**Small enclosed milling machine for machining monitoring**

**Who and why**
- Machining laboratories and developers of monitoring software need a three-axis CNC mill that they can instrument, demonstrate and move.
- They provoke worn tools and broken cutters on purpose, and record what the machine feels.
- Volume: 10 a year.

**The work**
- Travel at least 130 x 90 x 100 mm (X, Y, Z); 4 m/min in the plane.
- 5 kg of work and fixture on the table.
- Cutters with 4 mm shanks, at 20,000 rpm or more, in dry aluminium.
- Feed force from the axes, and spindle vibration up to 4 kHz.

**Where it stands**
- Wheeled by hand through a 900 mm door; stands steady on uneven floors.
- At most 900 wide, 1,000 deep and 1,800 mm high, with handles and controls, supply lines off.
- At most 200 kg.
- The cut is visible from all four sides, and the controls from the front with everything shut.
- Loading opening at least 500 x 600 mm, with a second reach from one side.

**Must fit**
- Machine vises for 8 mm T-slots, screws 114 mm apart.
- 230 V single phase, 1,400 W, by a C13 lead.
- Shop air at 6 bar, G1/4 quick coupler.

**Safety**
- No door opens while the spindle turns; nothing moves with a door open.
- ISO 14119 for the guard locks, IEC 60204-1 for the electrics.

**Money and making**
- Parts and outside work: €30,000 a machine. Dedicated tooling: €3,000 in all.
- We are a small special-machine builder with our own assembly hall. Local firms offer casting, grinding, turning, moulding, welding, gear cutting, sheet metal, milling, printing, heat treatment, extrusion, electronics and coating.

The designer's answer:

**What a cut and a broken cutter ask**

A 350 W spindle at 24,000 rpm gives 0.14 N m. On a 4 mm cutter that is 0.14 / 0.002 = 70 N, or 150 N at the 0.3 N m peak. But these users break tools on purpose. A solid 4 mm shank standing 22 mm out, at 3,000 MPa, takes π·4³/32 · 3,000 / 22, about 860 N. So I have two load cases: 70 to 150 N, where stiffness and a clean signal count, and 860 N, which the machine must survive and record.

**Portal or column**

With a 200 mm table and even the brief's 90 mm of Y travel, the table's rear edge reaches 145 mm behind the spindle axis. A single column must stand behind that. A portal lets the table pass between its columns, so the spindle hangs only 110 mm in front of the beam. A moving portal over a fixed table would free the table of leads, but Y would then push about 30 kg of portal and head instead of some 16 kg of saddle, table and vise. That inertia has to be subtracted from every force reading. I take a fixed portal over a cross table.

The columns are 20 x 180 mm plates, 500 mm high. Beam, two 10 mm bridge plates and a 5 mm back close into a box 150 mm high, and the back also braces the columns against sway.

A cast iron deck would damp better. It needs a pattern, though, and in the shape I want it weighs 66 kg against 25 kg in aluminium, which takes the machine past 200 kg. So the deck is 30 mm aluminium plate. Pockets 23 mm deep remove about 13 of its 38 kg. It stays solid under the Y base, under the columns and in a band 122 mm wide between them.

**One axis, three times**

Belts stretch between motor and cut, and plain lead screws hide small forces in friction. Each axis gets a 12 x 4 ball screw, coupled directly to a 200 W servo. Its thrust is 0.64 · 2π · 0.9 / 0.004, about 900 N rated and 2,700 N at the motor's peak. A cutter breaks near the rated force, far below the peak. 5 m/min needs 1,250 of the motor's 3,000 rpm. The price is resolution: a 70 N cut takes 0.05 N m, 8 % of rated torque.

The cutter's tip is 220 mm below the middle of the Z guide blocks, which are 64 mm apart. At 860 N the worst block carries 860 · 220 / 64 / 2 + 860 / 4, about 1.7 kN. If the push is sideways, roll adds 860 · 74 / 114 / 2, about 0.3 kN. Each block is rated at 11.4 kN. The screw's paired bearings have 200 N of preload; the 150 N of a heavy cut leaves them tight. A breaking cutter's 860 N is past the 2.8 · 200 = 560 N at which one of the pair comes loose for a moment. If tests show that this blurs the record, the pair needs more preload. Z has a 1.3 N m brake, where a 4 kg head needs 4 · 9.81 · 0.004 / 2π = 0.025 N m.

The cost target shapes these axes. Motor bracket, bearing cap, tail block and nut housing are identical on all three, which makes 30 of each a year, milled from 6061 without castings. Rails and screws differ only in length, for strokes of 150, 100 and 120 mm. The bases share their upper section and have mounting holes of their own.

**Keeping it square**

A welded frame is never flat, and a deck pulled down on it would twist. The deck rests on four 3 mm peel shims, thinned until it lies on all of them. Portal and axes are screwed together with clearance, squared, and trammed with a dial gauge. Only then are twelve dowel holes reamed through both pieces. That replaces tight tolerances on large plates. The ball nut also floats 0.5 mm in its housing and is tightened with the slide at the motor end, where the bearings centre the screw.

**A corner that opens**

A front door beside a fixed corner post would leave 40 mm of aluminium standing where people load. I leave that post out and wrap an L-shaped door round the corner; a narrow second door continues the side. The front then opens 610 mm wide, and the side 421 mm.

The guard is 40 mm slotted profile, sawn and drilled, so it needs no tooling. The panes are 3 mm tinted polycarbonate. The worst loose part is the 12 g collet nut: 9.8 mm · 2,513 rad/s is 25 m/s, or 3.7 J.

Each door has a spring-closed guard lock whose solenoid is fed only when a monitor finds the spindle at rest. A stop brakes all drives first and removes their torque 0.5 s later. A triangular key opens the locks from the roof without power.

**The cabinet below**

Under the deck a frame of steel tube, 40 mm wide with 2 mm walls, takes 1 mm laser-cut panels. On a level floor each of the four castors carries about 44 kg of my estimated 175. On a rough one, two opposite castors can carry it all, 88 kg each, which is too much for small 60 mm castors rated 80. With the 200 kg allowed, and 1.5 for jolts, each needs 200 / 2 · 1.5 = 150 kg. So I take 75 mm castors of that rating, on 10 mm foot plates. A wheel swings through a radius of 69 mm, and a levelling foot has one of 28 mm. Their middles are 105 mm apart, which leaves 8 mm between them. On its levelling feet the machine lifts the wheels 8 mm clear. The front leans back 8 degrees, so that its window faces a standing visitor.

Grips snapped into 1 mm sheet would do for pushing, but at a sill someone will lift by them. So two bow handles in front and two at the rear are screwed through the panels into rails of the steel frame. With one end of the machine on two handles, each takes 430 N, 46 mm out from the panel. Its screws sit 20 mm above each other, so the lower two pull with 430 · 46 / 20 / 2, about 0.5 kN each. M5 rivet nuts in 2 mm steel hold several times that.

Drives and controls sit on one folded plate, mains parts on its back. A fan at the rear draws air through a filter in the front. The button box is printed in nylon, since a mould for ten a year would use up the tooling money.

Leads to the moving parts are gripped at both ends of free loops, with bends of 45 mm radius or more. Shop air passes a filter, then splits for chip blowing and spindle cooling. 75 l/min carry off about 60 W with a rise of 40 K. A flow switch stops the spindle outside 50 to 100 l/min. An accelerometer sits on the spindle clamp, since motor current can't follow the 800 Hz at which two flutes strike. Its channel must sample at 10 kHz or more.

**Build and service**

The frame is welded, drilled and coated, and then takes the controls. The portal, all but its back, is screwed together on the deck and set down as one. Z, Y and X follow, then spindle, portal back, tramming and pins, guard, doors, leads and panels. All four cabinet panels unscrew from outside, front and back together with their handles.

**Against the brief**

- Travel: met, 150 x 100 x 120 mm. The cutter reaches from 6 to 126 mm above the table. A vise whose jaws reach 92 mm up leaves only 34 mm above them, so I set a limit for Z in the controller with each vise.
- Speed: met by design, 5 m/min in X and Y.
- Payload: met, 5 kg adds 49 N to guide blocks rated at 11.4 kN each; vise and test block weigh about 4.5 kg.
- Spindle: met, 24,000 rpm, 4 mm collet.
- Force and vibration signals: to be tested. Seal friction may mask light cuts. The sensor reaches 10 kHz; the input channel must be proven to 4 kHz.
- Size: met, about 780 x 867 x 1,581 mm, with pendant, stop button, lamp and handles, and with a castor swung out to the side. It passes the 900 mm door.
- Mass: budget 175 kg, which is my parts estimate. That is under 200 kg; to be weighed.
- Wheeling: met by design. On a rough floor two castors can carry 88 kg each, against a rated 150. Sills are taken on the ramp that comes with the machine.
- Steady stand: four levelling feet; to be tested.
- View: panes on four sides and a window to the controls. From behind, one has to stoop to see under the beam; I have yet to ask the buyer whether that will do. The tint is to be tested.
- Opening: met, 610 x 669 mm clear between the lock and the lower door stop, plus the side door.
- Vise, mains and air connections: met. The outer 8 mm T-slots are 2 · 57 = 114 mm apart, a C14 inlet takes the C13 lead, and the G1/4 coupler feeds a filter rated 10 bar.
- Power: 350 W spindle, 600 W servos and about 146 W at 24 V make 1,096 W. That leaves 304 W for losses; to be measured.
- Safety: missed, and to be tested. The circuits are laid out for both standards, but the monitor watches only the spindle; that the axes stand before a door unlocks is left to the CNC. Asking for a door must trip the stop chain, and the solenoids must get current only once the torque of all four drives is off. Which contacts prove that to them has still to be worked out. The roof key opens a door at any time, which trips the stop. It must still trip the stop at once, but free the bolt only after the spindle's longest run-down without power. That time has still to be measured, and a release found that waits as long. Validation and a pane impact test are outstanding.
- Cost: not costed. Before release, parts and outside work must be priced against the €30,000, and any gauges and jigs against the €3,000 for tooling; no part needs a mould or pattern of its own. Shared axis parts, stock profile, plate and the printed box help to keep the cost down.

Weak spots: I estimate only 4 N/µm between tool and work in X, so 70 N moves the cutter about 18 µm, and a first resonance near 80 Hz. Both need testing. The spindle's bearings must be confirmed for tool breakage. The guard's top ring has no post at the opening corner; how far it sags there, and gives when someone pulls at a locked door, must be worked out before release, and the ring stiffened if the locks would bind. One end weighs about 175 / 2 = 88 kg, too much to lift by hand even with good handles, so a ramp for sills, rated 200 kg, comes with the machine. It must rise no more than 1 in 12: the levelling feet, screwed right up, clear the floor by only 15 mm, and reach up to 30 + 105 + 28 = 163 mm ahead of where the wheels touch it. Over that length the ramp rises 163 / 12, about 14 mm.

The model below has neither this door circuit nor the delayed roof releases. I won't release it for building until it has both. The ramp is bought, and isn't in the model.

design.py (build123d, millimetres) builds the pieces and their assembly, and ends with product, the parts list, where each made piece names the folder of its shop programs. Its other words: bodies: what moves as one, the first standing still; joins: how the copies of a body hold; joints: a tree, each at 0 in the pose drawn; stops: copies that meet at the end of a range; couples: gears, screws, belts and cables; cables: drawn only; order: each copy with the way it comes from, and how far; show: about six seconds of the product at work; slings: cloth or cord fast to two bodies; yearly: how many are made in a year; spec: the ratings, loads, sizes and flows of such a product; drives: what moves each axis; tools: tool points with their payload; tolerances: datums, sizes and fits that matter, by piece. Part 1 of 5:

FILE: design.py
"""Enclosed three-axis CNC mill for machining monitoring: a cross table under a portal, in a glazed guard on a control cabinet."""
import math
from collections import defaultdict, namedtuple
from contextlib import contextmanager
from functools import cache

from build123d import *


# ---------------------------------------------------------------- holes and threads
UP, DOWN, RIGHT, LEFT, BACK, FRONT = (0, 0, 1), (0, 0, -1), (1, 0, 0), (-1, 0, 0), (0, 1, 0), (0, -1, 0)
ON, UNDER = (Align.CENTER, Align.CENTER, Align.MIN), (Align.CENTER, Align.CENTER, Align.MAX)
BOTH = (-1, 1)
PITCH = {3: 0.5, 4: 0.7, 5: 0.8, 6: 1, 8: 1.25, 12: 1.75}
CLEAR = {3: 3.4, 4: 4.5, 5: 5.5, 6: 6.6, 8: 9}
COUNTERBORE = {3: 6.5, 4: 8, 5: 9.5, 6: 11, 8: 14}
LEAD_IN = 0.5  # chamfer at the mouth of every seat
DOWEL, DOWEL_L, DOWEL_IN = 6, 20, 10  # pull dowels to ISO 8735, m6; each goes so far into its blind hole
DOWEL_HOLE, DOWEL_WAY = 5.99, 7  # the blind hole grips it by 0.01 to 0.02; the outer piece is reamed H7, behind a way that dowel and puller pass freely
DOWEL_DRILL, REAMER_ROOM = 5.8, 0.5  # the drill before either reamer, and how much deeper it goes

# A row of like holes: each starts at one of spots and runs along way; head and sink are its counterbore.
Row = namedtuple("Row", "kind d depth spots way through head sink")


def tapped(d, depth, spots, way=DOWN, through=False):
    return Row("tap", d, depth, spots, way, through, 0, 0)


def cleared(screw, depth, spots, way=DOWN, sink=0):
    return Row("drill", CLEAR[screw], depth, spots, way, True, COUNTERBORE[screw] if sink else 0, sink)


def drilled(d, depth, spots, way=DOWN, through=True):
    return Row("drill", d, depth, spots, way, through, 0, 0)


def dowel_seats(spots, way):
    return Row("ream", DOWEL_HOLE, DOWEL_IN + 2, spots, way, False, 0, 0)


def dowel_ways(depth, spots, way):
    return Row("ream", DOWEL, depth, spots, way, True, DOWEL_WAY, depth - DOWEL_L + DOWEL_IN)


def grid(xs, ys, zs):
    return [(x, y, z) for x in xs for y in ys for z in zs]


def pair(offset, middle=0):
    return (middle - offset, middle + offset)


def flip(way):
    return tuple(-v for v in way)


def drill(*rows):
    """Cuts rows of holes in the part being built. A blind thread has three pitches of core hole under it."""
    for row in rows:
        with Locations(*[Plane(spot, z_dir=row.way) for spot in row.spots]):
            Cylinder(row.d / 2, row.depth, align=ON, mode=Mode.SUBTRACT)
            if row.head:
                Cylinder(row.head / 2, row.sink, align=ON, mode=Mode.SUBTRACT)
            if row.kind == "tap" and not row.through:
                Cylinder((row.d - PITCH[row.d]) / 2, row.depth + 3 * PITCH[row.d], align=ON, mode=Mode.SUBTRACT)
            if row.kind == "ream":  # the drill's point: at the end of a dowel's way, or under its blind hole
                radius, depth = (row.head / 2, row.sink) if row.through else (DOWEL_DRILL / 2, row.depth + REAMER_ROOM)
                Cylinder(radius, depth, align=ON, mode=Mode.SUBTRACT)
                with Locations((0, 0, depth)):
                    Cone(radius, 0, 0.6 * radius, align=ON, mode=Mode.SUBTRACT)


def block(xs, ys, zs, mode=Mode.ADD):
    """A box between two x, two y and two z, in the part being built."""
    with Locations((sum(xs) / 2, sum(ys) / 2, sum(zs) / 2)):
        Box(*(abs(b - a) for a, b in (xs, ys, zs)), mode=mode)


def rod(d, length, at, way=UP, mode=Mode.ADD):
    with Locations(Plane(at, z_dir=way)):
        Cylinder(d / 2, length, align=ON, mode=mode)


def seat(d, depth, at, way):
    """A bore with its lead-in."""
    rod(d, depth, at, way, Mode.SUBTRACT)
    with Locations(Plane(at, z_dir=way)):
        Cone(d / 2 + LEAD_IN, d / 2, LEAD_IN, align=ON, mode=Mode.SUBTRACT)


def pocket(plane, xs, ys, radius, depth):
    """A round-cornered pocket, sunk into the plane."""
    with BuildSketch(plane) as shape:
        with Locations((sum(xs) / 2, sum(ys) / 2)):
            RectangleRounded(xs[1] - xs[0], ys[1] - ys[0], radius)
    extrude(shape.sketch, amount=-depth, mode=Mode.SUBTRACT)


def strip(plane, corners, thickness, radius):
    """The section of a bent sheet. corners is its line on the inside of its bends, which all turn left."""
    with BuildSketch(plane) as section:
        with BuildLine():
            Polyline(*corners)
            offset(amount=thickness, side=Side.RIGHT, kind=Kind.INTERSECTION)
        make_face()
        for corner in corners[1:-1]:
            fillet(section.vertices().sort_by_distance(corner)[1], radius + thickness)
            fillet(section.vertices().sort_by_distance(corner)[0], radius)
    return section.sketch


# ---------------------------------------------------------------- main sizes
WIDTH, DEPTH, HEIGHT = 650, 720, 1500  # guard
DECK_Z, DECK_T, DECK_R = 700, 30, 5
DECK_UNDER = DECK_Z - DECK_T
SKIN = 1  # cabinet sheet
SKIRT_Z, KNEE_Z, LEAN = 105, 260, 8  # the front is upright to the knee and leans back above it
NOSE_Y = -428  # outside of the front, below the knee
MILL_X, MILL_Y = 60, -50  # the spindle's axis
SLOPE = math.tan(math.radians(LEAN))

# ---------------------------------------------------------------- welded frame
TUBE, TUBE_TALL, TUBE_WALL, TUBE_R = 40, 60, 2, 4
SHIM, SHIM_T = 30, 3  # under the deck, at its four bolts; each is peeled until the deck lies on all four without a twist
SILL_Z = 138  # middle of the bottom ring
FRAME_Z = (SILL_Z - TUBE / 2, DECK_UNDER - SHIM_T)
RIVET_HOLE, RIVET_HEAD = 7, 1  # M5 blind rivet nuts; the panels lie on their heads, clear of the weldment
TUBE_IN = TUBE / 2 + RIVET_HEAD  # from a panel to the middle of its tube
INSIDE_X, INSIDE_BACK, INSIDE_FRONT = WIDTH / 2 - SKIN, DEPTH / 2 - SKIN, NOSE_Y + SKIN  # of the panels
LEG_X, LEG_Y, STUB_Y = INSIDE_X - TUBE_IN, INSIDE_BACK - TUBE_IN, INSIDE_FRONT + TUBE_IN
LEG_KNEE = TUBE_IN * math.tan(math.radians(LEAN / 2))
MITRE_Z = KNEE_Z - LEG_KNEE
PANEL_SCREW_Z = (SILL_Z, 384, 628)
SLOPE_SCREWS = (124, 372)  # up the slope from the knee
SIDE_SCREW_IN = 29  # behind the front panel
TOP_RAIL_Z = FRAME_Z[1] - TUBE_TALL / 2
TOP_RAIL_Y = INSIDE_FRONT + (TOP_RAIL_Z - KNEE_Z) * SLOPE + (TUBE + RIVET_HEAD) / math.cos(math.radians(LEAN))
TOP_SCREW_Y, DECK_BOLT_Y = (-318, 0), pair(260)
CROSS_L, CROSS_SCREW_X = 2 * LEG_X - TUBE, (-250, 0, 250)
# Bow handles to lift by, in front and at the rear: each foot has two screws above each other, which go through the panel into a rail
HANDLE_L, HANDLE_OUT, HANDLE_D, HANDLE_T, HANDLE_X = 130, 46, 12, 4, pair(150)
HANDLE_PITCH = (20, HANDLE_L + 26)
HANDLE_SPOTS = [(x, up) for middle in HANDLE_X for x in pair(HANDLE_PITCH[1] / 2, middle) for up in pair(HANDLE_PITCH[0] / 2)]
FOOT_PLATE, FOOT_PLATE_T = (110, 160), 10
FOOT_X, CASTOR_IN, CASTOR_HOLES = LEG_X + (TUBE - FOOT_PLATE[0]) / 2, 105, (75, 45)  # so far in, a castor swings clear of the levelling foot
STAY_X, STAY_Z = 240, 188  # the air filter's bracket has a screw in the sill and one in the rear leg, and shares the one in their corner
SLOPE_PLANE = Plane((0, INSIDE_FRONT, KNEE_Z), RIGHT, (0, -1, SLOPE))  # inside of the leaning front; y runs up it

# start, end: bevels in degrees. The holes are drilled in the welded frame; only those that a foot plate covers, in the loose tube.
Tube = namedtuple("Tube", "height length start end holes covered", defaults=((),))


def nut_holes(spots, way):
    return drilled(RIVET_HOLE, TUBE_WALL, spots, way)


def both_walls(y, zs):
    return [nut_holes(grid([side * TUBE / 2], [y], zs), (-side, 0, 0)) for side in BOTH]


REAR_SCREWS = [z - FRAME_Z[0] for z in PANEL_SCREW_Z]
TUBES = {
    "Rear leg": Tube(TUBE, FRAME_Z[1] - FRAME_Z[0], 0, 0,
                     [nut_holes(grid([TUBE / 2], [0], REAR_SCREWS), LEFT), nut_holes(grid([0], [TUBE / 2], [*REAR_SCREWS, STAY_Z - FRAME_Z[0]]), FRONT)]),
    "Leg stub": Tube(TUBE, MITRE_Z - FRAME_Z[0], 0, -LEAN / 2,
                     [nut_holes([(0, -TUBE / 2, TUBE / 2)], BACK), *both_walls(SIDE_SCREW_IN - TUBE_IN, [TUBE / 2])]),
    "Front leg": Tube(TUBE, (FRAME_Z[1] - MITRE_Z) / math.cos(math.radians(LEAN)), LEAN / 2, LEAN,
                      [nut_holes(grid([0], [-TUBE / 2], [s - LEG_KNEE for s in SLOPE_SCREWS]), BACK),
                       *both_walls(SIDE_SCREW_IN - TUBE_IN, [SLOPE_SCREWS[0] - LEG_KNEE])]),
    "Top rail": Tube(TUBE_TALL, LEG_Y - TUBE / 2 - TOP_RAIL_Y, LEAN, 0,
                     [*both_walls(PANEL_SCREW_Z[2] - TOP_RAIL_Z, [y - TOP_RAIL_Y for y in TOP_SCREW_Y]),
                      cleared(8, TUBE_WALL, grid([0], [TUBE_TALL / 2], [y - TOP_RAIL_Y for y in DECK_BOLT_Y]), FRONT),
                      drilled(16, TUBE_WALL, grid([0], [-TUBE_TALL / 2], [y - TOP_RAIL_Y for y in DECK_BOLT_Y]), BACK)]),
    "Bottom rail": Tube(TUBE, LEG_Y - STUB_Y - TUBE, 0, 0, both_walls(0, [-STUB_Y - TUBE / 2])),
    "Cross rail": Tube(TUBE, CROSS_L, 0, 0, [nut_holes(grid([0], [TUBE / 2], [CROSS_L / 2 + x for x in CROSS_SCREW_X]), FRONT)]),
    "Handle rail": Tube(TUBE, CROSS_L, 0, 0, [nut_holes([(0, TUBE / 2, CROSS_L / 2)] + [(up, TUBE / 2, CROSS_L / 2 + x) for x, up in HANDLE_SPOTS], FRONT)]),
    "Sill": Tube(TUBE, CROSS_L, 0, 0, [nut_holes(grid([TUBE / 2], [0], (CROSS_L / 2, CROSS_L / 2 + STAY_X)), LEFT)],
                 [drilled(14, TUBE_WALL, grid([0], [-TUBE / 2], pair(FOOT_X, CROSS_L / 2)), BACK)]),
}


@cache
def make_tube(name):
    tube = TUBES[name]
    with BuildPart() as part:
        with BuildSketch(Plane.XY.offset(-TUBE)):
            RectangleRounded(TUBE, tube.height, TUBE_R)
            RectangleRounded(TUBE - 2 * TUBE_WALL, tube.height - 2 * TUBE_WALL, TUBE_R - TUBE_WALL, mode=Mode.SUBTRACT)
        extrude(amount=tube.length + 2 * TUBE)
        split(bisect_by=Plane((0, 0, 0), z_dir=(0, -math.tan(math.radians(tube.start)), 1)))
        split(bisect_by=Plane((0, 0, tube.length), z_dir=(0, math.tan(math.radians(tube.end)), -1)))
        drill(*tube.holes, *tube.covered)
    return part.part


FOOT_PLATE_HOLES = [tapped(12, FOOT_PLATE_T, [(0, 0, 0)], UP, through=True),
                    tapped(8, FOOT_PLATE_T, grid(pair(CASTOR_HOLES[0] / 2), pair(CASTOR_HOLES[1] / 2, CASTOR_IN), [0]), UP, through=True)]


@cache
def make_foot_plate():
    with BuildPart() as plate:
        with BuildSketch():
            with Locations((0, FOOT_PLATE[1] / 2 - TUBE / 2)):
                RectangleRounded(*FOOT_PLATE, TUBE_R)
        extrude(amount=FOOT_PLATE_T)
        drill(*FOOT_PLATE_HOLES)
    return plate.part


GEAR_Y, GEAR_T, GEAR_FOOT = -152, 2, 40  # face of the mounting plate, its sheet and its foot
FLOOR_Z = SILL_Z + TUBE / 2
FLOOR_LAP = 12  # on the bottom ring


@cache
def make_floor():
    with BuildPart() as floor:
        with BuildSketch():
            with Locations((0, (STUB_Y + LEG_Y) / 2)):
                Rectangle(CROSS_L + 2 * FLOOR_LAP, LEG_Y - STUB_Y - TUBE + 2 * FLOOR_LAP)
            with Locations(*grid(pair(LEG_X), (STUB_Y, LEG_Y), [0])):
                Rectangle(TUBE + 4, TUBE + 4, mode=Mode.SUBTRACT)
        extrude(amount=SKIN)
        drill(drilled(16, SKIN, grid(CROSS_SCREW_X, [GEAR_Y - GEAR_FOOT / 2], [SKIN])))
    return floor.part


# ---------------------------------------------------------------- cabinet panels
RETURN, BROW_Z = 12, 671  # the front's side flanges; underside of its top flange
SEAL_W, SEAL_T, BROW_SEAL = 6, 3, (1.5, 4)  # foam strips on the deck's rim, which keep chips out of the cabinet
PANEL_TOP = DECK_UNDER - SEAL_T + 1
WINDOW_X, WINDOW_UP, WINDOW_LAP, WINDOW_T, TAPE_T = pair(230), (38, 304), 24, 4, 1
VENT, VENTS = (100, 10), grid(pair(61), [NOSE_Y], (205, 225, 245))
SOCKET_Y, SOCKET_Z, SOCKET_D = -162, 574, 28  # the pendant's round socket
FAN, FAN_PITCH, FAN_AT = 120, 105, (-140, 480)
INLET_AT, INLET_CUT = (-200, 230), (47.5, 28)
AIR_AT, AIR_D, AIR_OUT = (120, 215), 14, 38  # where the air passes the back panel, and how far behind it its line runs
PORT_AT, PORT_CUT = (120, 550), (88, 28)  # network, USB and display sockets
HOLDER_Y, HOLDER_STUDS = -236, (pair(22), (572, 596))  # the pendant's holder
PANEL_HOLE = 6.6
EDGE_BREAK = 0.2  # brushed on to the panels' cut edges, as they are too large to tumble
FRONT_LOW_HOLES = drilled(PANEL_HOLE, SKIN, grid((-LEG_X, 0, LEG_X), [NOSE_Y], [SILL_Z]), BACK)
FRONT_HIGH_HOLES = drilled(PANEL_HOLE, SKIN, [tuple(SLOPE_PLANE.from_local_coords(p)) for p in
                                              grid(pair(LEG_X), SLOPE_SCREWS, [SKIN]) + [(0, SLOPE_SCREWS[1], SKIN)]], tuple(-SLOPE_PLANE.z_dir))
LEG_SCREW = SLOPE_PLANE.from_local_coords((0, SLOPE_SCREWS[0], -SIDE_SCREW_IN))
SIDE_SCREWS = [(INSIDE_FRONT + SIDE_SCREW_IN, SILL_Z), (0, SILL_Z), (LEG_SCREW.Y, LEG_SCREW.Z),
               *[(y, PANEL_SCREW_Z[2]) for y in TOP_SCREW_Y], *[(LEG_Y, z) for z in PANEL_SCREW_Z]]
BACK_HOLES = drilled(PANEL_HOLE, SKIN, grid([-LEG_X], [SKIN], PANEL_SCREW_Z) + grid([0], [SKIN], PANEL_SCREW_Z[::2]) + grid([LEG_X], [SKIN], PANEL_SCREW_Z[1:]), FRONT)
STAY_HOLES = drilled(PANEL_HOLE, SKIN, [(STAY_X, SKIN, SILL_Z), (LEG_X, SKIN, SILL_Z), (LEG_X, SKIN, STAY_Z)], FRONT)
FRONT_HANDLE_HOLES = drilled(PANEL_HOLE, SKIN, [tuple(SLOPE_PLANE.from_local_coords((x, SLOPE_SCREWS[1] + up, SKIN))) for x, up in HANDLE_SPOTS], tuple(-SLOPE_PLANE.z_dir))
REAR_HANDLE_HOLES = drilled(PANEL_HOLE, SKIN, [(x, SKIN, PANEL_SCREW_Z[2] + up) for x, up in HANDLE_SPOTS], FRONT)
FAN_HOLES = cleared(4, SKIN, grid(pair(FAN_PITCH / 2, FAN_AT[0]), [SKIN], pair(FAN_PITCH / 2, FAN_AT[1])), FRONT)


def break_edges(panel):
    """Breaks a panel's cut edges on both faces, but for the short ones in the relief of a bend."""
    cuts = [face for face in panel.faces() if any(abs(edge.length - SKIN) < 0.001 for edge in face.edges())]
    chamfer([edge for face in cuts for edge in face.edges() if edge.length > 5 * SKIN], EDGE_BREAK)


@cache
def make_front_panel(brushed=True):
    brow_y = INSIDE_FRONT + (BROW_Z - KNEE_Z) * SLOPE
    slope_l = (BROW_Z - KNEE_Z) / math.cos(math.radians(LEAN))
    flat_x = INSIDE_X - SKIN
    skirt = Plane((0, INSIDE_FRONT, KNEE_Z), RIGHT, FRONT)
    with BuildPart() as panel:
        line = [(-DEPTH / 2 - 1, BROW_Z), (brow_y, BROW_Z), (INSIDE_FRONT, KNEE_Z), (INSIDE_FRONT, SKIRT_Z)]
        extrude(strip(Plane.YZ, line, SKIN, SKIN), amount=flat_x, both=True)
        for face, low, high in ((skirt, SKIRT_Z - KNEE_Z, -2), (SLOPE_PLANE, 2, slope_l - 3)):
            across = Plane(face.from_local_coords((0, low, 0)), RIGHT, face.y_dir)
            for corners in ([(flat_x - 5, 0), (INSIDE_X, 0), (INSIDE_X, RETURN - SKIN)], [(-INSIDE_X, RETURN - SKIN), (-INSIDE_X, 0), (5 - flat_x, 0)]):
                extrude(strip(across, corners, SKIN, SKIN), amount=high - low, dir=face.y_dir)
        pocket(SLOPE_PLANE.offset(SKIN), WINDOW_X, WINDOW_UP, 2, SKIN)
        with BuildSketch(Plane.XZ.offset(-NOSE_Y)):
            with Locations(*[(x, z) for x, _, z in VENTS]):
                RectangleRounded(*VENT, 3)
        extrude(amount=-SKIN, mode=Mode.SUBTRACT)
        drill(FRONT_LOW_HOLES, FRONT_HIGH_HOLES, FRONT_HANDLE_HOLES)
        if brushed:
            break_edges(panel)
    return panel.part


@cache
def make_side_panel(socket, brushed=True):
    edge_y, top = NOSE_Y + RETURN + 1, PANEL_TOP
    with BuildPart() as panel:
        with BuildSketch(Plane.YZ) as outline:
            Polygon((edge_y, SKIRT_Z), (DEPTH / 2, SKIRT_Z), (DEPTH / 2, top), (edge_y + (top - KNEE_Z) * SLOPE, top), (edge_y, KNEE_Z), align=None)
            fillet(outline.vertices().group_by(Axis.Y)[0].sort_by(Axis.X)[-1], 25)
            with Locations(*SIDE_SCREWS):
                Circle(PANEL_HOLE / 2, mode=Mode.SUBTRACT)
            if socket:
                with Locations((SOCKET_Y, SOCKET_Z)):
                    Circle(SOCKET_D / 2 + 0.2, mode=Mode.SUBTRACT)
                with Locations(*[(HOLDER_Y + y, z) for y in HOLDER_STUDS[0] for z in HOLDER_STUDS[1]]):
                    Circle(CLEAR[4] / 2, mode=Mode.SUBTRACT)
        extrude(amount=SKIN)
        if brushed:
            break_edges(panel)
    return panel.part


@cache
def make_back_panel(brushed=True):
    with BuildPart() as panel:
        block(pair(INSIDE_X - 0.5), (0, SKIN), (FRAME_Z[0], PANEL_TOP))
        with BuildSketch(Plane.XZ):
            for row in range(-5, 6):
                with Locations((FAN_AT[0], FAN_AT[1] + 10 * row)):
                    SlotOverall(2 * round(math.sqrt(57 ** 2 - (10 * row) ** 2)), 6)
            with Locations(INLET_AT):
                RectangleRounded(*INLET_CUT, 1)
            with Locations(PORT_AT):
                RectangleRounded(*PORT_CUT, 1)
            with Locations(AIR_AT):
                Circle(AIR_D / 2 + 0.2)
        extrude(amount=-SKIN, mode=Mode.SUBTRACT)
        drill(BACK_HOLES, STAY_HOLES, REAR_HANDLE_HOLES, FAN_HOLES)
        if brushed:
            break_edges(panel)
    return panel.part


# The air filter hangs under a bracket, which leads a tug on the hose into the frame. The back panel's outside is y = 0
FILTER_X, FILTER_HEAD, FILTER_SCREWS = 278, (32, 36, 30), (pair(10), pair(12))
STAY_T, STAY_EDGE, SHELF_W = 4, 14, 44
SHELF_Z = AIR_AT[1] + FILTER_HEAD[2] / 2
STAY_SCREWS = drilled(PANEL_HOLE, STAY_T, [(x, STAY_T, z) for x, _, z in STAY_HOLES.spots], FRONT)
SHELF_HOLES = cleared(4, STAY_T, [(FILTER_X + x, AIR_OUT + y, z) for x, y, z in grid(*FILTER_SCREWS, [SHELF_Z + STAY_T])])


@cache
def make_filter_bracket():
    (left, right), neck = pair(SHELF_W / 2, FILTER_X), SHELF_Z - 3 * STAY_T
    with BuildPart() as bracket:
        with BuildSketch(Plane.XZ) as foot:
            Polygon((STAY_X - STAY_EDGE, SILL_Z - STAY_EDGE), (LEG_X + STAY_EDGE, SILL_Z - STAY_EDGE), (LEG_X + STAY_EDGE, STAY_Z + STAY_EDGE),
                    (right, neck), (left, neck), (STAY_X - STAY_EDGE, SILL_Z + STAY_EDGE), align=None)
            fillet(foot.vertices().sort_by(Axis.Y)[:4], STAY_T)
        extrude(amount=-STAY_T)
        shelf = [(AIR_OUT + SHELF_W / 2, SHELF_Z), (STAY_T, SHELF_Z), (STAY_T, neck)]
        extrude(strip(Plane.YZ.offset(left), shelf, STAY_T, STAY_T), amount=SHELF_W, dir=RIGHT)
        fillet(bracket.edges().filter_by(Axis.Z).group_by(Axis.Y)[-1], STAY_T)
        drill(STAY_SCREWS, SHELF_HOLES)
    return bracket.part


WINDOW = (WINDOW_X[1] - WINDOW_X[0] + 2 * WINDOW_LAP, WINDOW_UP[1] - WINDOW_UP[0] + 2 * WINDOW_LAP)
WINDOW_R, WINDOW_STUD_L = 5, 12  # the pane is held from behind by studs welded to the panel
WINDOW_HOLES = drilled(5.5, WINDOW_T, [(x * (WINDOW[0] - WINDOW_LAP) / 2, y * (WINDOW[1] - WINDOW_LAP) / 2, WINDOW_T)
                                     for x in (-1, 0, 1) for y in (-1, 0, 1) if x or y])


@cache
def make_window():
    with BuildPart() as pane:
        with BuildSketch():
            RectangleRounded(*WINDOW, WINDOW_R)
        extrude(amount=WINDOW_T)
        drill(WINDOW_HOLES)
    return pane.part


# ---------------------------------------------------------------- guard profiles: 40 x 40, slot 8
BAR, SLOT, LIP, SLOT_WIDE, SLOT_DEEP, CORE, BAR_R = 40, 8.2, 4.5, 22, 12.25, 6.8, 3
BAR_WALL, LIP_NOSE, BAR_WEB, BAR_CELL = 2, 3, 2.2, 5.8  # inside of the section
KEY_HOLE, END_THREAD = 7, 18  # way for the key to a joint screw; its thread in the core
GAP = 2  # round the doors
POST_X, POST_Y = WIDTH / 2 - BAR / 2, DEPTH / 2 - BAR / 2
RING_Z = (DECK_Z + BAR / 2, HEIGHT - BAR / 2)
OPENING_Z = (DECK_Z + BAR, HEIGHT - BAR)
DOOR_Z = (OPENING_Z[0] + GAP, OPENING_Z[1] - GAP)
MIDDLE_Z = sum(DOOR_Z) / 2
DOOR_RAIL_Z = (DOOR_Z[0] + BAR / 2, MIDDLE_Z, DOOR_Z[1] - BAR / 2)
HINGE_STILE_X = BAR + GAP - POST_X
WING_Y, LEAF_Y, MID_POST_Y = -147, (-99, 39), 81  # middles of the uprights on the right side
HOLD_X, HOLD_Y = pair(210), pair(200)  # screws that hold the guard down

Bar = namedtuple("Bar", "length ends holes")  # ends: which of them are tapped M8


def key_holes(zs, way):
    return drilled(KEY_HOLE, BAR, grid([-way[0] * BAR / 2], [-way[1] * BAR / 2], zs), way)


def hold_holes(zs):
    return cleared(6, BAR, grid([0], [BAR / 2], zs), FRONT, SLOT_DEEP)


POST_JOINTS, DOOR_JOINTS = [z - DECK_Z for z in RING_Z], [z - DOOR_Z[0] for z in DOOR_RAIL_Z]
INNER_X, INNER_Y = POST_X - BAR / 2, POST_Y - BAR / 2
BARS = {
    "Corner post": Bar(HEIGHT - DECK_Z, (), [key_holes(POST_JOINTS, LEFT), key_holes(POST_JOINTS, FRONT)]),
    "Middle post": Bar(OPENING_Z[1] - OPENING_Z[0], (0, 1), []),
    "Front bar": Bar(WIDTH - BAR, (0,), [hold_holes([x + INNER_X for x in HOLD_X]), key_holes([POST_X + INNER_X], LEFT)]),
    "Back bar": Bar(2 * INNER_X, (0, 1), [hold_holes([x + INNER_X for x in HOLD_X])]),
    "Side bar": Bar(2 * INNER_Y, (0, 1), [hold_holes([y + INNER_Y for y in HOLD_Y]), key_holes([MID_POST_Y + INNER_Y], FRONT)]),
    "Door stile": Bar(DOOR_Z[1] - DOOR_Z[0], (), [key_holes(DOOR_JOINTS, LEFT)]),
    "Corner stile": Bar(DOOR_Z[1] - DOOR_Z[0], (), [key_holes(DOOR_JOINTS, LEFT), key_holes(DOOR_JOINTS, FRONT)]),
    "Door bar": Bar(INNER_X - HINGE_STILE_X - BAR / 2, (0, 1), []),
    "Wing bar": Bar(WING_Y - BAR / 2 + INNER_Y, (0, 1), []),
    "Leaf bar": Bar(LEAF_Y[1] - LEAF_Y[0] - BAR, (0, 1), []),
}


@cache
def bar_section():
    face, floor, web, nose = BAR / 2, BAR / 2 - SLOT_DEEP, BAR_WEB * math.sqrt(0.5), SLOT / 2 + LIP_NOSE
    half = [(face, SLOT / 2), (face - LIP, SLOT / 2), (face - LIP, nose), (face - BAR_WALL, nose), (face - BAR_WALL, SLOT_WIDE / 2),
            (SLOT_WIDE / 2 + web, SLOT_WIDE / 2), (floor, floor - web)]
    with BuildSketch() as section:
        RectangleRounded(BAR, BAR, BAR_R)
        with PolarLocations(0, 4):
            Polygon(*half, *[(x, -y) for x, y in half[::-1]], align=None, mode=Mode.SUBTRACT)
        with GridLocations(31, 31, 2, 2):
            RectangleRounded(BAR_CELL, BAR_CELL, 1.4, mode=Mode.SUBTRACT)
        Circle(CORE / 2, mode=Mode.SUBTRACT)
    return section.sketch


@cache
def make_bar(name):
    bar = BARS[name]
    with BuildPart() as part:
        extrude(bar_section(), amount=bar.length)
        for end in bar.ends:
            rod(8, END_THREAD, (0, 0, end * bar.length), DOWN if end else UP, Mode.SUBTRACT)
        drill(*bar.holes)
    return part.part


# ---------------------------------------------------------------- panes and roof
PANE_T, PANE_IN, PANE_GAP, PANE_R, CLIP_IN, PANE_HOLE = 3, 3, 1.5, 3, 13, 7  # the holes let the sheet grow
Pane = namedtuple("Pane", "width height edges")  # the opening, and the edges that have a clip in their middle
HALF_DOOR = DOOR_RAIL_Z[1] - DOOR_RAIL_Z[0] - BAR
PANES = {
    "Door pane": Pane(BARS["Door bar"].length, HALF_DOOR, (UP, DOWN)),
    "Wing pane": Pane(BARS["Wing bar"].length, HALF_DOOR, ()),
    "Leaf pane": Pane(BARS["Leaf bar"].length, 2 * HALF_DOOR + BAR, (LEFT, RIGHT)),
    "Right pane": Pane(INNER_Y - MID_POST_Y - BAR / 2, BARS["Middle post"].length, (LEFT, RIGHT)),
    "Left pane": Pane(2 * INNER_Y, BARS["Middle post"].length, (UP, DOWN, LEFT, RIGHT)),
    "Back pane": Pane(2 * INNER_X, BARS["Middle post"].length, (UP, DOWN, LEFT, RIGHT)),
}


def pane_holes(name):
    pane = PANES[name]
    x, y = pane.width / 2 - CLIP_IN, pane.height / 2 - CLIP_IN
    return drilled(PANE_HOLE, PANE_T, grid(pair(x), pair(y), [0]) + [(edge[0] * x, edge[2] * y, 0) for edge in pane.edges])


@cache
def make_pane(name):
    with BuildPart() as pane:
        with BuildSketch():
            RectangleRounded(PANES[name].width - 2 * PANE_GAP, PANES[name].height - 2 * PANE_GAP, PANE_R)
        extrude(amount=-PANE_T)
        drill(pane_holes(name))
    return pane.part


LIGHT, LIGHT_AT = (150, 76, 78), (-203, -307)  # signal light
LIGHT_SCREWS, LIGHT_LEAD = grid(pair(52), [12], [0]), (0, 12, 0)
ROOF_HOLES = drilled(PANE_HOLE, PANE_T, grid((-100, 100, 270), [-POST_Y], [0]) + grid((-250, 0, 250), [POST_Y], [0]) + grid(pair(POST_X), (-290, 0, 290), [0]))
ROOF_LIGHT_HOLES = cleared(4, PANE_T, [(LIGHT_AT[0] + x, LIGHT_AT[1] + y, 0) for x, y, _ in LIGHT_SCREWS])
ROOF_LEAD_HOLE = drilled(10, PANE_T, [(LIGHT_AT[0], LIGHT_AT[1] + LIGHT_LEAD[1], 0)])
# The door locks hang inside the top bars. The auxiliary release of each ends flush with the roof, where its key reaches it from outside
CORNER_LOCK_X, SIDE_LOCK_Y, BOLT_Z, RELEASE_D = 180, -46, 25, 14
ROOF_RELEASE_HOLES = drilled(RELEASE_D + 3, PANE_T, [(CORNER_LOCK_X, BOLT_Z - INNER_Y, 0), (INNER_X - BOLT_Z, SIDE_LOCK_Y, 0)])


@cache
def make_roof():
    with BuildPart() as roof:
        with BuildSketch():
            RectangleRounded(WIDTH, DEPTH, BAR_R)
        extrude(amount=-PANE_T)
        drill(ROOF_HOLES, ROOF_LIGHT_HOLES, ROOF_LEAD_HOLE, ROOF_RELEASE_HOLES)
    return roof.part


# ---------------------------------------------------------------- button box and pendant holder
BOX, BOX_WALL, BOX_AT, EAR, EAR_T = (140, 42, 60), 3, (-198, 696), 14, 5
BOX_SCREWS = cleared(5, EAR_T, grid(pair(BOX[0] / 2 + EAR / 2), (RING_Z[0] - BOX_AT[1], -12), [EAR_T]))
BUTTON_X, STOP_X, BUTTON_HOLE = (-38, -14), 40, 16.2
BOX_SEAM = 12  # behind the box's face
HOLDER_W, HOLDER_DEEP, HOLDER_Z, HOLDER_T = 76, 34, (553, PANEL_TOP), 2  # inside of the cradle
HOLDER_FINGERS, HOLDER_LIP, HOLDER_NOTCH = (19, 33), 14, 12  # two fingers turn up in front of the pendant; its cord hangs between them
HOLDER_HOLES = drilled(4, HOLDER_T, grid([HOLDER_T], *HOLDER_STUDS), LEFT)  # for flush clinch studs


@cache
def make_button_box():
    with BuildPart() as box:
        Box(*BOX, align=ON)
        fillet(box.edges().filter_by(Axis.Z) + box.edges().group_by(Axis.Z)[-1], 3)
        with BuildSketch(Plane.XY.offset(BOX[2] - BOX_SEAM)):
            Rectangle(*BOX[:2])
            RectangleRounded(BOX[0] - 1, BOX[1] - 1, 2.5, mode=Mode.SUBTRACT)
        extrude(amount=1, mode=Mode.SUBTRACT)
        for side in BOTH:
            block((side * (BOX[0] / 2 - BOX_WALL), side * (BOX[0] / 2 + EAR)), (-BOX[1] / 2 + 2, BOX[1] / 2 + 11), (0, EAR_T))
        Box(BOX[0] - 2 * BOX_WALL, BOX[1] - 2 * BOX_WALL, BOX[2] - BOX_WALL, align=ON, mode=Mode.SUBTRACT)
        drill(BOX_SCREWS, drilled(BUTTON_HOLE + 0.2, BOX_WALL, grid((*BUTTON_X, STOP_X), [0], [BOX[2]])))
    return box.part


@cache
def make_pendant_holder():
    back, front, side, (low, high) = HOLDER_T, HOLDER_T + HOLDER_DEEP, HOLDER_W / 2, HOLDER_Z
    with BuildPart() as holder:
        cheeks = [(front, side), (back, side), (back, -side), (front, -side)]
        extrude(strip(Plane.XY.offset(high), cheeks, HOLDER_T, HOLDER_T), amount=high - low - 3 * HOLDER_T, dir=DOWN)
        floor = [(back, low + HOLDER_LIP), (back, low), (front, low), (front, low + HOLDER_LIP)]
        extrude(strip(Plane.XZ, floor, HOLDER_T, HOLDER_T), amount=HOLDER_FINGERS[1], both=True)
        pocket(Plane.XY.offset(low + HOLDER_LIP), (HOLDER_NOTCH, 2 * front), pair(HOLDER_FINGERS[0]), 3, HOLDER_LIP + HOLDER_T)
        drill(HOLDER_HOLES)
    return holder.part


RUB_PLATE, RUB_Y, RUB_PITCH = (84, 24), -260, 60  # on the guard's lower bar, over the pendant
RUB_HOLES = cleared(5, SKIN, grid(pair(RUB_PITCH / 2), [0], [SKIN]))


@cache
def make_rub_plate():
    with BuildPart() as plate:
        with BuildSketch():
            RectangleRounded(*RUB_PLATE, BAR_R)
        extrude(amount=SKIN)
        drill(RUB_HOLES)
    return plate.part


# ---------------------------------------------------------------- feed axes
# Each axis has x along its screw, toward the motor, and stands on z = 0.
BASE_W, BASE_H, CHANNEL, BASE_FLOOR, SHOULDER_H = 148, 36, 76, 12, 3
RAIL_Y, RAIL_W, RAIL_H, RAIL_PITCH, RAIL_SINK = 57, 15, 15, 60, 5.3  # size 15 ball rail
GUIDE_H, GUIDE_L, GUIDE_W, GUIDE_X, GUIDE_HOLES = 28, 61.4, 34, 32, 26
STAGE = BASE_H + GUIDE_H  # from one base up to the next
SCREW_Z, SCREW_D, LEAD = 44, 12, 4
NUT_X, NUT_D, NUT_L, NUT_FLANGE, NUT_PCD = 5, 24, 30, 10, 32
NUT_FLOAT = 0.5  # in its housing; its flange is tightened last, with the slide at the motor's end, where the screw centres it
REGISTER_H, REGISTER_PLAY, REGISTER_BAND = 3, 0.05, 0.015  # a shallow groove that lines up what stands in it: motor bracket, tail block, spindle clamp
LAND_H, LAND_GAP = 3, (-RAIL_Y - GUIDE_W / 2 - 2, RAIL_Y + GUIDE_W / 2)  # groove under a slide; the reference rail's blocks lie against one wall
BRACKET_L, BRACKET_W, BRACKET_H, BRACKET_LOW, MOTOR_WALL = 85, 64, 76, 62, 12
BRACKET_WINDOW, BRACKET_WINDOW_R, BRACKET_FLOOR = ((22, BRACKET_L - MOTOR_WALL), pair(21)), 7, 22
FIXED_BEARING, TAIL_BEARING = (10, 26, 8), (8, 22, 7)  # 7000 and 608
# The two 7000 are a matched pair, face to face (DF). The lock nut clamps their inner rings; the cap, which stays clear of the bracket,
# draws their outer rings together, and that gives the preload of 200 N which is ground into the pair.
CAP_GAP, BEARING_RELIEF = 0.5, 21
CAP, CAP_T, CAP_R, CAP_RECESS, CAP_PITCH, SCREW_PASS = 36, 6, 4, 1, 26, 14
SPACER_D, SPACER_L, SPACER_CHAMFER = 14, 5, 0.3
TAIL_X, TAIL_NECK, TAIL_H, TAIL_FOOT, TAIL_SCREW_Y, TAIL_R = (-10, 6), 32, 60, 10, 26, 5.2
TAIL_BORE = 11  # H7, and 1 deeper than the bearing sits: its outer ring floats as the screw warms
MOTOR, MOTOR_PILOT, MOTOR_PCD, MOTOR_FLANGE, MOTOR_SHAFT = 60, 50, 70, 7, 14  # 60 mm servo flange
DOG_Y, DOG_H = 19, 4  # a steel screw head under the nut housing, which trips the limit switches 1 past the stroke
DOG_GAP, SWITCH_PAST = 0.5, 5.5  # from that head down to a switch's face; from the stroke's end to a switch's middle
SWITCH_W, SWITCH_Y, SWITCH_H, SWITCH_SCREW_Y = 10, (DOG_Y - 24, DOG_Y + 4), 11, (0, 9)
HOUSING_W, HOUSING_Z = 52, BASE_FLOOR + SWITCH_H + DOG_GAP + DOG_H
RING_T, OVERTRAVEL = 6, 3  # stop ring; the nut meets it so far past the stroke
PLATE_WEB = 12  # under the heads of the screws that hold guide blocks and nut housing

# start: the base's end on the tail side; shift: the screw's middle, from that of the rails; land: what the base has under z = 0
Feed = namedtuple("Feed", "stroke rail thread start shift land")
SHORT, LONG, HEAD = Feed(100, 240, 170, -150, 0, 0), Feed(150, 300, 220, -165, 0, LAND_H), Feed(120, 260, 190, -150, -25, 0)
GUIDE_SPOTS = [(x, y) for gx in pair(GUIDE_X) for gy in pair(RAIL_Y) for x in pair(GUIDE_HOLES / 2, gx) for y in pair(GUIDE_HOLES / 2, gy)]
HOUSING_SPOTS = [(x, y) for x in pair(8, NUT_X) for y in pair(19)]
BRACKET_SPOTS = [(x, y) for x in (32, 62) for y in pair(14)]
DOWEL_Y = 45  # the bases are pinned from behind, so that no chip of that falls on rails or screw
BASE_SPOTS, BASE_DOWELS = [(x, y) for x in (-70, 0, 70) for y in pair(22)], [(40, DOWEL_Y), (150, -DOWEL_Y)]
HEAD_BASE_SPOTS, HEAD_BASE_DOWELS = [(x, y) for x in (-72, -25, 22) for y in pair(22)], [(-60, DOWEL_Y), (10, -DOWEL_Y)]
END_SCREW_Z = 20
NUT_OFF, MOTOR_OFF = NUT_PCD / 2 * math.sqrt(0.5), MOTOR_PCD / 2 * math.sqrt(0.5)


def at_height(spots, z, shift=0):
    return [(x + shift, y, z) for x, y in spots]


def rail_xs(feed):
    count = (feed.rail - 20) // RAIL_PITCH + 1
    return [(i - (count - 1) / 2) * RAIL_PITCH for i in range(count)]


def switch_xs(feed):
    return pair(feed.stroke / 2 + SWITCH_PAST, feed.shift)


def base_end(feed):
    return feed.shift + feed.thread / 2 + BRACKET_L


def base_holes(feed):
    (tail, end), floor = pair(feed.thread / 2, feed.shift), BASE_FLOOR + feed.land
    on_floor = at_height(BRACKET_SPOTS, BASE_FLOOR, end) + grid([tail + sum(TAIL_X) / 2], pair(TAIL_SCREW_Y), [BASE_FLOOR])
    return [tapped(4, 12, grid(rail_xs(feed), pair(RAIL_Y), [BASE_H])),
            tapped(5, floor, on_floor, through=True),
            tapped(3, floor, grid(switch_xs(feed), SWITCH_SCREW_Y, [BASE_FLOOR]), through=True),
            tapped(5, 12, grid([feed.start], pair(RAIL_Y), [END_SCREW_Z]), RIGHT)]


def carried_holes(feed, top):
    """The holes of a plate that rides on an axis: for its guide blocks, and for its nut housing."""
    return [cleared(4, top, at_height(GUIDE_SPOTS, top), sink=top - PLATE_WEB),
            cleared(5, top, at_height(HOUSING_SPOTS, top, feed.shift), sink=top - PLATE_WEB)]


def base_mount(spots, dowels):
    return [cleared(6, BASE_FLOOR, at_height(spots, BASE_FLOOR)), dowel_seats(at_height(dowels, 0), UP)]


def register(xs, wide, floor):
    """Cuts a register along x, with its lead-in, in the part being built."""
    top = floor + REGISTER_H
    half = [(wide / 2, floor), (wide / 2, top - LEAD_IN), (wide / 2 + LEAD_IN, top)]
    with BuildSketch(Plane.YZ.offset(xs[0])) as groove:
        Polygon(*half, *[(-y, z) for y, z in half[::-1]], align=None)
    extrude(groove.sketch, amount=xs[1] - xs[0], dir=RIGHT, mode=Mode.SUBTRACT)


BASE_MOUNT, HEAD_BASE_MOUNT = base_mount(BASE_SPOTS, BASE_DOWELS), base_mount(HEAD_BASE_SPOTS, HEAD_BASE_DOWELS)
# The arm that carries the X axis' cables is cranked upward, which gives their loop its height over the deck.
ARM_T, ARM_R, ARM_Y, ARM_CRANK_Y, ARM_Z, ARM_RISE = 4, 4, (-160, -40), (-124, -80), (10, 45), 34
ARM_SCREW_Y, ARM_CLAMP_Y, ARM_CLAMP_Z = (-67, -50), (-134, -150), 70
ARM_TAPS = tapped(5, 14, grid([base_end(LONG)], ARM_SCREW_Y, [END_SCREW_Z]), LEFT)
SADDLE_MOUNT = [cleared(4, BASE_FLOOR, [(y, -x, BASE_FLOOR) for x, y in GUIDE_SPOTS if abs(x) < CHANNEL / 2]),
                cleared(4, BASE_H, [(y, -x, BASE_H) for x, y in GUIDE_SPOTS if abs(x) > CHANNEL / 2], sink=BASE_H - PLATE_WEB),
                cleared(5, BASE_FLOOR, [(y, -x, BASE_FLOOR) for x, y in HOUSING_SPOTS])]


def channel_base(feed, mount):
    length = (feed.start, base_end(feed))
    with BuildPart() as base:
        block(length, pair(BASE_W / 2), (-feed.land, BASE_H))
        block(length, (RAIL_Y + RAIL_W / 2, BASE_W / 2), (BASE_H, BASE_H + SHOULDER_H))  # the reference rail lies against it
        block(length, pair(CHANNEL / 2), (BASE_FLOOR + REGISTER_H, BASE_H), Mode.SUBTRACT)
        register(length, BRACKET_W, BASE_FLOOR)
        if feed.land:
            block(LAND_GAP, pair(BASE_W / 2), (-feed.land, 0), Mode.SUBTRACT)
        drill(*base_holes(feed), *mount)
    return base.part


@cache
def make_axis_base():
    return channel_base(SHORT, BASE_MOUNT)


@cache
def make_head_base():
    return channel_base(HEAD, HEAD_BASE_MOUNT)


@cache
def make_saddle():
    return channel_base(LONG, [*SADDLE_MOUNT, ARM_TAPS])


BRACKET_Y, WALL_X = pair((BRACKET_W - REGISTER_PLAY) / 2), BRACKET_L - MOTOR_WALL
COVER_SCREWS = (pair(14), [70.5])  # for the end plate of a bellows
BRACKET_HOLES = [cleared(5, BRACKET_FLOOR - BASE_FLOOR, at_height(BRACKET_SPOTS, BRACKET_FLOOR)),
                 tapped(4, 12, grid([CAP_GAP], pair(CAP_PITCH / 2), pair(CAP_PITCH / 2, SCREW_Z)), RIGHT),
                 tapped(5, 11, grid([BRACKET_L], pair(MOTOR_OFF), pair(MOTOR_OFF, SCREW_Z)), LEFT),
                 tapped(4, MOTOR_WALL, grid([BRACKET_L], *COVER_SCREWS), LEFT, through=True)]


@cache
def make_motor_bracket():
    with BuildPart() as bracket:
        block((CAP_GAP, BRACKET_L), BRACKET_Y, (BASE_FLOOR, BRACKET_LOW))
        block((WALL_X, BRACKET_L), BRACKET_Y, (BRACKET_LOW, BRACKET_H))
        pocket(Plane.XY.offset(BRACKET_LOW), *BRACKET_WINDOW, BRACKET_WINDOW_R, BRACKET_LOW - BRACKET_FLOOR)
        seat(FIXED_BEARING[1], 2 * FIXED_BEARING[2] - CAP_GAP, (CAP_GAP, 0, SCREW_Z), RIGHT)
        rod(BEARING_RELIEF, BRACKET_WINDOW[0][0] + 1, (0, 0, SCREW_Z), RIGHT, Mode.SUBTRACT)
        seat(MOTOR_PILOT, MOTOR_WALL + BRACKET_WINDOW_R, (BRACKET_L, 0, SCREW_Z), LEFT)
        drill(*BRACKET_HOLES)
    return bracket.part


CAP_HOLES = [cleared(4, CAP_T, grid(pair(CAP_PITCH / 2), pair(CAP_PITCH / 2), [0])), drilled(SCREW_PASS, CAP_T, [(0, 0, 0)])]


@cache
def make_bearing_cap():
    with BuildPart() as cap:
        with BuildSketch():
            RectangleRounded(CAP, CAP, CAP_R)
        extrude(amount=-CAP_T)
        rod(BEARING_RELIEF, CAP_RECESS, (0, 0, 0), DOWN, Mode.SUBTRACT)
        drill(*CAP_HOLES)
    return cap.part


SPACER_BORE = FIXED_BEARING[0] + 0.1


@cache
def make_bearing_spacer():
    with BuildPart() as spacer:
        Cylinder(SPACER_D / 2, SPACER_L, align=ON)
        Hole(SPACER_BORE / 2)
        chamfer(spacer.edges().filter_by(GeomType.CIRCLE).sort_by(SortBy.RADIUS)[-2:], SPACER_CHAMFER)
    return spacer.part


TAIL_HOLES = [cleared(5, TAIL_FOOT, grid([sum(TAIL_X) / 2], pair(TAIL_SCREW_Y), [BASE_FLOOR + TAIL_FOOT])),
              drilled(SCREW_PASS, TAIL_X[1] - TAIL_X[0], [(TAIL_X[0], 0, SCREW_Z)], RIGHT),
              drilled(CLEAR[5], TAIL_X[1] - TAIL_X[0], grid([TAIL_X[0]], pair(NUT_OFF), pair(NUT_OFF, SCREW_Z)), RIGHT)]  # ways for the key to the nut's flange


@cache
def make_tail_block():
    foot = BASE_FLOOR + TAIL_FOOT
    half = [(BRACKET_Y[1], BASE_FLOOR), (BRACKET_Y[1], foot), (TAIL_NECK / 2, foot), (TAIL_NECK / 2, TAIL_H)]
    with BuildPart() as tail:
        with BuildSketch(Plane.YZ.offset(TAIL_X[0])) as outline:
            Polygon(*half, *[(-y, z) for y, z in half[::-1]], align=None)
            fillet([v for v in outline.vertices() if abs(v.X) < TAIL_NECK / 2 + 1], TAIL_R)
        extrude(amount=TAIL_X[1] - TAIL_X[0])
        seat(TAIL_BEARING[1], TAIL_BORE, (TAIL_X[0], 0, SCREW_Z), RIGHT)
        drill(*TAIL_HOLES)
    return tail.part


HOUSING_X = pair(NUT_L / 2, NUT_X)
HOUSING_HOLES = [tapped(5, 10, at_height(HOUSING_SPOTS, STAGE)), tapped(4, 12, grid([HOUSING_X[0]], pair(NUT_OFF), pair(NUT_OFF, SCREW_Z)), RIGHT),
                 tapped(4, 10, [(0, DOG_Y, HOUSING_Z)], UP)]


@cache
def make_nut_housing():
    with BuildPart() as housing:
        block(HOUSING_X, pair(HOUSING_W / 2), (HOUSING_Z, STAGE))
        seat(NUT_D + NUT_FLOAT, NUT_L, (HOUSING_X[0], 0, SCREW_Z), RIGHT)
        drill(*HOUSING_HOLES)
    return housing.part


BELLOWS_IN, FOLD, END_T = 77, 12, 2  # half width inside; depth of a fold; sheet of the end plate
END_HOLES = cleared(5, END_T, grid([-END_T], pair(RAIL_Y), [END_SCREW_Z]), RIGHT)


END_PLATE = (pair(BELLOWS_IN + FOLD), (BASE_FLOOR + 1, STAGE + FOLD))
YOKE_T, YOKE_GAP, YOKE_SINK = 4, 0.5, 9  # the end plate on the motor's side, which straddles base and bracket
YOKE_HOLES = cleared(4, YOKE_T, grid([-YOKE_T], *COVER_SCREWS), RIGHT)


@cache
def make_bellows_plate():
    with BuildPart() as plate:
        block((-END_T, 0), *END_PLATE)
        fillet(plate.edges().filter_by(Axis.X), 2)
        drill(END_HOLES)
    return plate.part


@cache
def make_bellows_yoke():
    side = BASE_W / 2 + YOKE_GAP
    with BuildPart() as yoke:
        block((-YOKE_T, 0), *END_PLATE)
        fillet(yoke.edges().filter_by(Axis.X), 2)
        for ys, top in ((pair(side), BASE_H), ((RAIL_Y + RAIL_W / 2 - YOKE_GAP, side), BASE_H + SHOULDER_H), (pair(BRACKET_W / 2 + YOKE_GAP), BRACKET_LOW)):
            block((-YOKE_T, 0), ys, (0, top + YOKE_GAP), Mode.SUBTRACT)
        with Locations(*[Plane(hole, z_dir=LEFT) for hole in YOKE_HOLES.spots]):
            CounterSinkHole(YOKE_HOLES.d / 2, YOKE_SINK / 2, YOKE_T, 90)
    return yoke.part


# Rubber-lined cable clamps: what each grips, the height of its eye
Clamp = namedtuple("Clamp", "name eye high ear")
CABLE_CLAMPS = [Clamp(name, eye, eye / 2 + 2, eye / 2 + 8) for name, eye in (("Cable clamp", 13), ("Medium cable clamp", 10), ("Small cable clamp", 8))]

LARGE_CLAMP, MEDIUM_CLAMP, SMALL_CLAMP = CABLE_CLAMPS
ARM_HOLES = [cleared(5, ARM_T, grid([ARM_T], ARM_SCREW_Y, [END_SCREW_Z]), LEFT),
             tapped(5, ARM_T, grid([ARM_T], ARM_CLAMP_Y, [ARM_CLAMP_Z - LARGE_CLAMP.ear]), LEFT, through=True)]


@cache
def make_cable_arm():
    stations = list(zip((ARM_Y[0], *ARM_CRANK_Y, ARM_Y[1]), (ARM_RISE, ARM_RISE, 0, 0)))
    lower, upper = ([(y, z + rise) for y, rise in stations] for z in ARM_Z)
    with BuildPart() as arm:
        with BuildSketch(Plane.YZ) as outline:
            Polygon(*lower, *upper[::-1], align=None)
            fillet(outline.vertices(), ARM_R)
        extrude(amount=ARM_T)
        drill(*ARM_HOLES)
    return arm.part


# ---------------------------------------------------------------- table and head
SLIDE_W = 164
TABLE, BOSS, BOSS_H, TABLE_H = (230, 200), (130, SLIDE_W), 14, 36
T_SLOT, T_SLOT_YS = (8, 14.5, 8, 15), (-RAIL_Y, 0, RAIL_Y)  # DIN 650: neck, width, lip, depth
TABLE_Z = DECK_Z + 2 * STAGE + TABLE_H
HEAD_PLATE, HEAD_T, HEAD_R, HEAD_RISE = (130, SLIDE_W), 18, 4, 38  # the head stands so far above mid-stroke; lowered, the cutter is 6 over the table
SPINDLE_D, SPINDLE_OUT = 30, 28  # its axis, in front of the head plate
CLAMP_X, CLAMP_W, CLAMP_H, SLIT = (-138, 8), 72, 58, 2  # the clamp hangs below the head plate, in front of the bellows
NECK_X, CLAMP_NECK, CLAMP_WEB, CRADLE_W, CRADLE_R = (CLAMP_X[0], -58), 42, 12, 32, 8  # the neck grips the spindle; above it a cradle passes it
CLAMP_Y, CLAMP_BORE = pair((CLAMP_W - REGISTER_PLAY) / 2), NECK_X[1] - NECK_X[0] + CRADLE_R
CRADLE = ((NECK_X[1], CLAMP_X[1] + 2 * CRADLE_R), pair(CRADLE_W / 2))
CLAMP_SPOTS, PINCH_X, PINCH_Z = [(x, y) for x in (-56, -2) for y in pair(28)], pair(22, sum(NECK_X) / 2), 50
SENSOR_SPOT, NOZZLE_SPOT, BOND_SPOT = (NECK_X[1], 10, PINCH_Z), *grid((-103, -70), [CLAMP_Y[1]], [SPINDLE_OUT / 2])
# Every lead is gripped on the head: hoses, earth and coaxial lead by two clamps on the plate's face, the spindle's cable by two on a bracket at its edge.
HEAD_CLAMP_X, HEAD_CLAMP_Y = (57, 0), 58
LEAD_BRACKET_T, LEAD_BRACKET_SCREWS, LEAD_BRACKET_EDGE, LEAD_CLAMP_X = 4, (0, GUIDE_X), 10, (78, 100)
LEAD_BRACKET_Y, LEAD_CLAMP_Z = -SLIDE_W / 2 - LEAD_BRACKET_T, HEAD_T + SPINDLE_OUT
LEAD_BRACKET_HOLES = [cleared(5, LEAD_BRACKET_T, grid(LEAD_BRACKET_SCREWS, [LEAD_BRACKET_Y], [HEAD_T / 2]), BACK),
                      tapped(5, LEAD_BRACKET_T, grid(LEAD_CLAMP_X, [LEAD_BRACKET_Y], [LEAD_CLAMP_Z - SMALL_CLAMP.ear]), BACK, through=True)]
TABLE_HOLES = carried_holes(LONG, TABLE_H)
HEAD_HOLES = [*carried_holes(HEAD, HEAD_T + REGISTER_H), tapped(6, HEAD_T, at_height(CLAMP_SPOTS, HEAD_T), through=True),
              tapped(5, 10, grid(HEAD_CLAMP_X, [HEAD_CLAMP_Y], [HEAD_T + REGISTER_H])), tapped(5, 14, grid(LEAD_BRACKET_SCREWS, [-SLIDE_W / 2], [HEAD_T / 2]), BACK)]
CLAMP_HOLES = [cleared(6, SPINDLE_OUT, at_height(CLAMP_SPOTS, SPINDLE_OUT), sink=SPINDLE_OUT - CLAMP_WEB),
               cleared(5, (CLAMP_NECK - SLIT) / 2, grid(PINCH_X, [-CLAMP_NECK / 2], [PINCH_Z]), BACK, sink=10),
               tapped(5, (CLAMP_NECK - SLIT) / 2, grid(PINCH_X, [CLAMP_NECK / 2], [PINCH_Z]), FRONT, through=True),
               tapped(5, 7, [SENSOR_SPOT], LEFT), tapped(4, 10, [NOZZLE_SPOT, BOND_SPOT], FRONT)]


@cache
def make_table():
    neck, wide, lip, deep = T_SLOT
    with BuildPart() as table:
        block(pair(BOSS[0] / 2), pair(BOSS[1] / 2), (-LAND_H, BOSS_H))
        block(pair(BOSS[0] / 2), LAND_GAP, (-LAND_H, 0), Mode.SUBTRACT)
        block(pair(TABLE[0] / 2), pair(TABLE[1] / 2), (BOSS_H, TABLE_H))
        for y in T_SLOT_YS:
            block(pair(TABLE[0] / 2), pair(neck / 2, y), (TABLE_H - lip, TABLE_H), Mode.SUBTRACT)
            block(pair(TABLE[0] / 2), pair(wide / 2, y), (TABLE_H - deep, TABLE_H - lip), Mode.SUBTRACT)
        drill(*TABLE_HOLES)
    return table.part


@cache
def make_head_plate():
    with BuildPart() as plate:
        with BuildSketch(Plane.XY.offset(-LAND_H)):
            RectangleRounded(*HEAD_PLATE, HEAD_R)
        extrude(amount=LAND_H + HEAD_T + REGISTER_H)
        block(pair(HEAD_PLATE[0] / 2), LAND_GAP, (-LAND_H, 0), Mode.SUBTRACT)
        register(pair(HEAD_PLATE[0] / 2), CLAMP_W, HEAD_T)
        drill(*HEAD_HOLES)
    return plate.part


@cache
def make_lead_bracket():
    edge = LEAD_BRACKET_EDGE
    low, step, top = LEAD_BRACKET_SCREWS[0] - edge, LEAD_CLAMP_X[0] - edge, LEAD_CLAMP_X[1] + edge
    (back, front), tip = pair(edge, HEAD_T / 2), LEAD_CLAMP_Z + SMALL_CLAMP.high
    with BuildPart() as bracket:
        with BuildSketch(Plane.XZ.offset(SLIDE_W / 2)) as outline:
            Polygon((low, back), (top, back), (top, tip), (step, tip), (step, front), (low, front), align=None)
            fillet(outline.vertices(), HEAD_R)
        extrude(amount=LEAD_BRACKET_T)
        drill(*LEAD_BRACKET_HOLES)
    return bracket.part


@cache
def make_spindle_clamp():
    with BuildPart() as clamp:
        block(CLAMP_X, CLAMP_Y, (0, SPINDLE_OUT))
        block(NECK_X, pair(CLAMP_NECK / 2), (SPINDLE_OUT, CLAMP_H))
        pocket(Plane.XY.offset(SPINDLE_OUT), *CRADLE, CRADLE_R, SPINDLE_OUT - CLAMP_WEB)
        seat(SPINDLE_D, CLAMP_BORE, (CLAMP_X[0], 0, SPINDLE_OUT), RIGHT)
        block(NECK_X, pair(SLIT / 2), (SPINDLE_OUT, CLAMP_H), Mode.SUBTRACT)
        drill(*CLAMP_HOLES)
    return clamp.part


WORK, GROOVE, FAN_POCKET, WORK_CUT = (70, 70, 20), (27, 32), (10, 24, 50), 2  # test piece: radii of its groove; radii and angle of a pocket


@cache
def make_test_piece():
    inner, outer, angle = FAN_POCKET
    with BuildPart() as work:
        Box(*WORK, align=UNDER)
        with BuildSketch() as cuts:
            with PolarLocations(0, 4):
                Polygon((0, 0), *[(2 * outer, side * 2 * outer * math.tan(math.radians(angle / 2))) for side in BOTH], align=None)
            Circle(outer, mode=Mode.INTERSECT)
            Circle(inner, mode=Mode.SUBTRACT)
            fillet(cuts.vertices(), 2.5)
        extrude(amount=-WORK_CUT, mode=Mode.SUBTRACT)
        with BuildSketch():
            Circle(GROOVE[1])
            Circle(GROOVE[0], mode=Mode.SUBTRACT)
        extrude(amount=-WORK_CUT, mode=Mode.SUBTRACT)
    return work.part


# ---------------------------------------------------------------- portal and deck
PORTAL_X, PORTAL_Z, COLUMN_T, COLUMN_D = 280, 1200, 20, 180
PORTAL_Y = MILL_Y + SPINDLE_OUT + HEAD_T + STAGE
SPAN, COLUMN_H = PORTAL_X - COLUMN_T, PORTAL_Z - DECK_Z
# Beam, two bridge plates and the portal's back are screwed together into a box; the back also braces the columns against sway.
BRIDGE_H, BEAM_T, TOP_T, TOP_SET_BACK = 150, 22, 10, 0.5
BEAM_Z, BEAM_SLOT = (TOP_T - BRIDGE_H, -TOP_T), ((-240, -160), (-61, -39))
BRACE_T, BRACE_FOOT, BRACE_WINDOW, BRACE_WINDOW_R = 5, 4, (pair(190), (70, 344)), 40
Z_MIDDLE = 1150  # the head plate at mid-stroke
COLUMN_WINDOWS = [((45, 140), zs) for zs in ((45, 140), (205, 330), (380, 470))]
COLUMN_WINDOW_R, BEAM_SLOT_R = 25, 8.5
FOOT_SCREW_Y, FOOT_DOWEL_Y, BEAM_SCREW_Z, BEAM_DOWEL_Z = (25, 90, 155), (57, 123), (-125, -75, -25), (-100, -50)
TOP_SCREW_XS, TOP_SCREW_YS, BRACE_SCREW_Z = (-200, -100, 0, 100, 200), (45, 85, 125, 165), (40, 140, 240, 320, 430)
TOP_SCREW_ZS = (COLUMN_H - BRIDGE_H + TOP_T / 2, COLUMN_H - TOP_T / 2)
HOSES_X, Z_LEADS_X = -88, 225  # where cables are clamped: the head's hoses on the beam and under the bridge; the Z leads over the bridge and down the back
SPINDLE_LEAD_X = (235, 120)  # the spindle's cable on the beam, and under the bridge
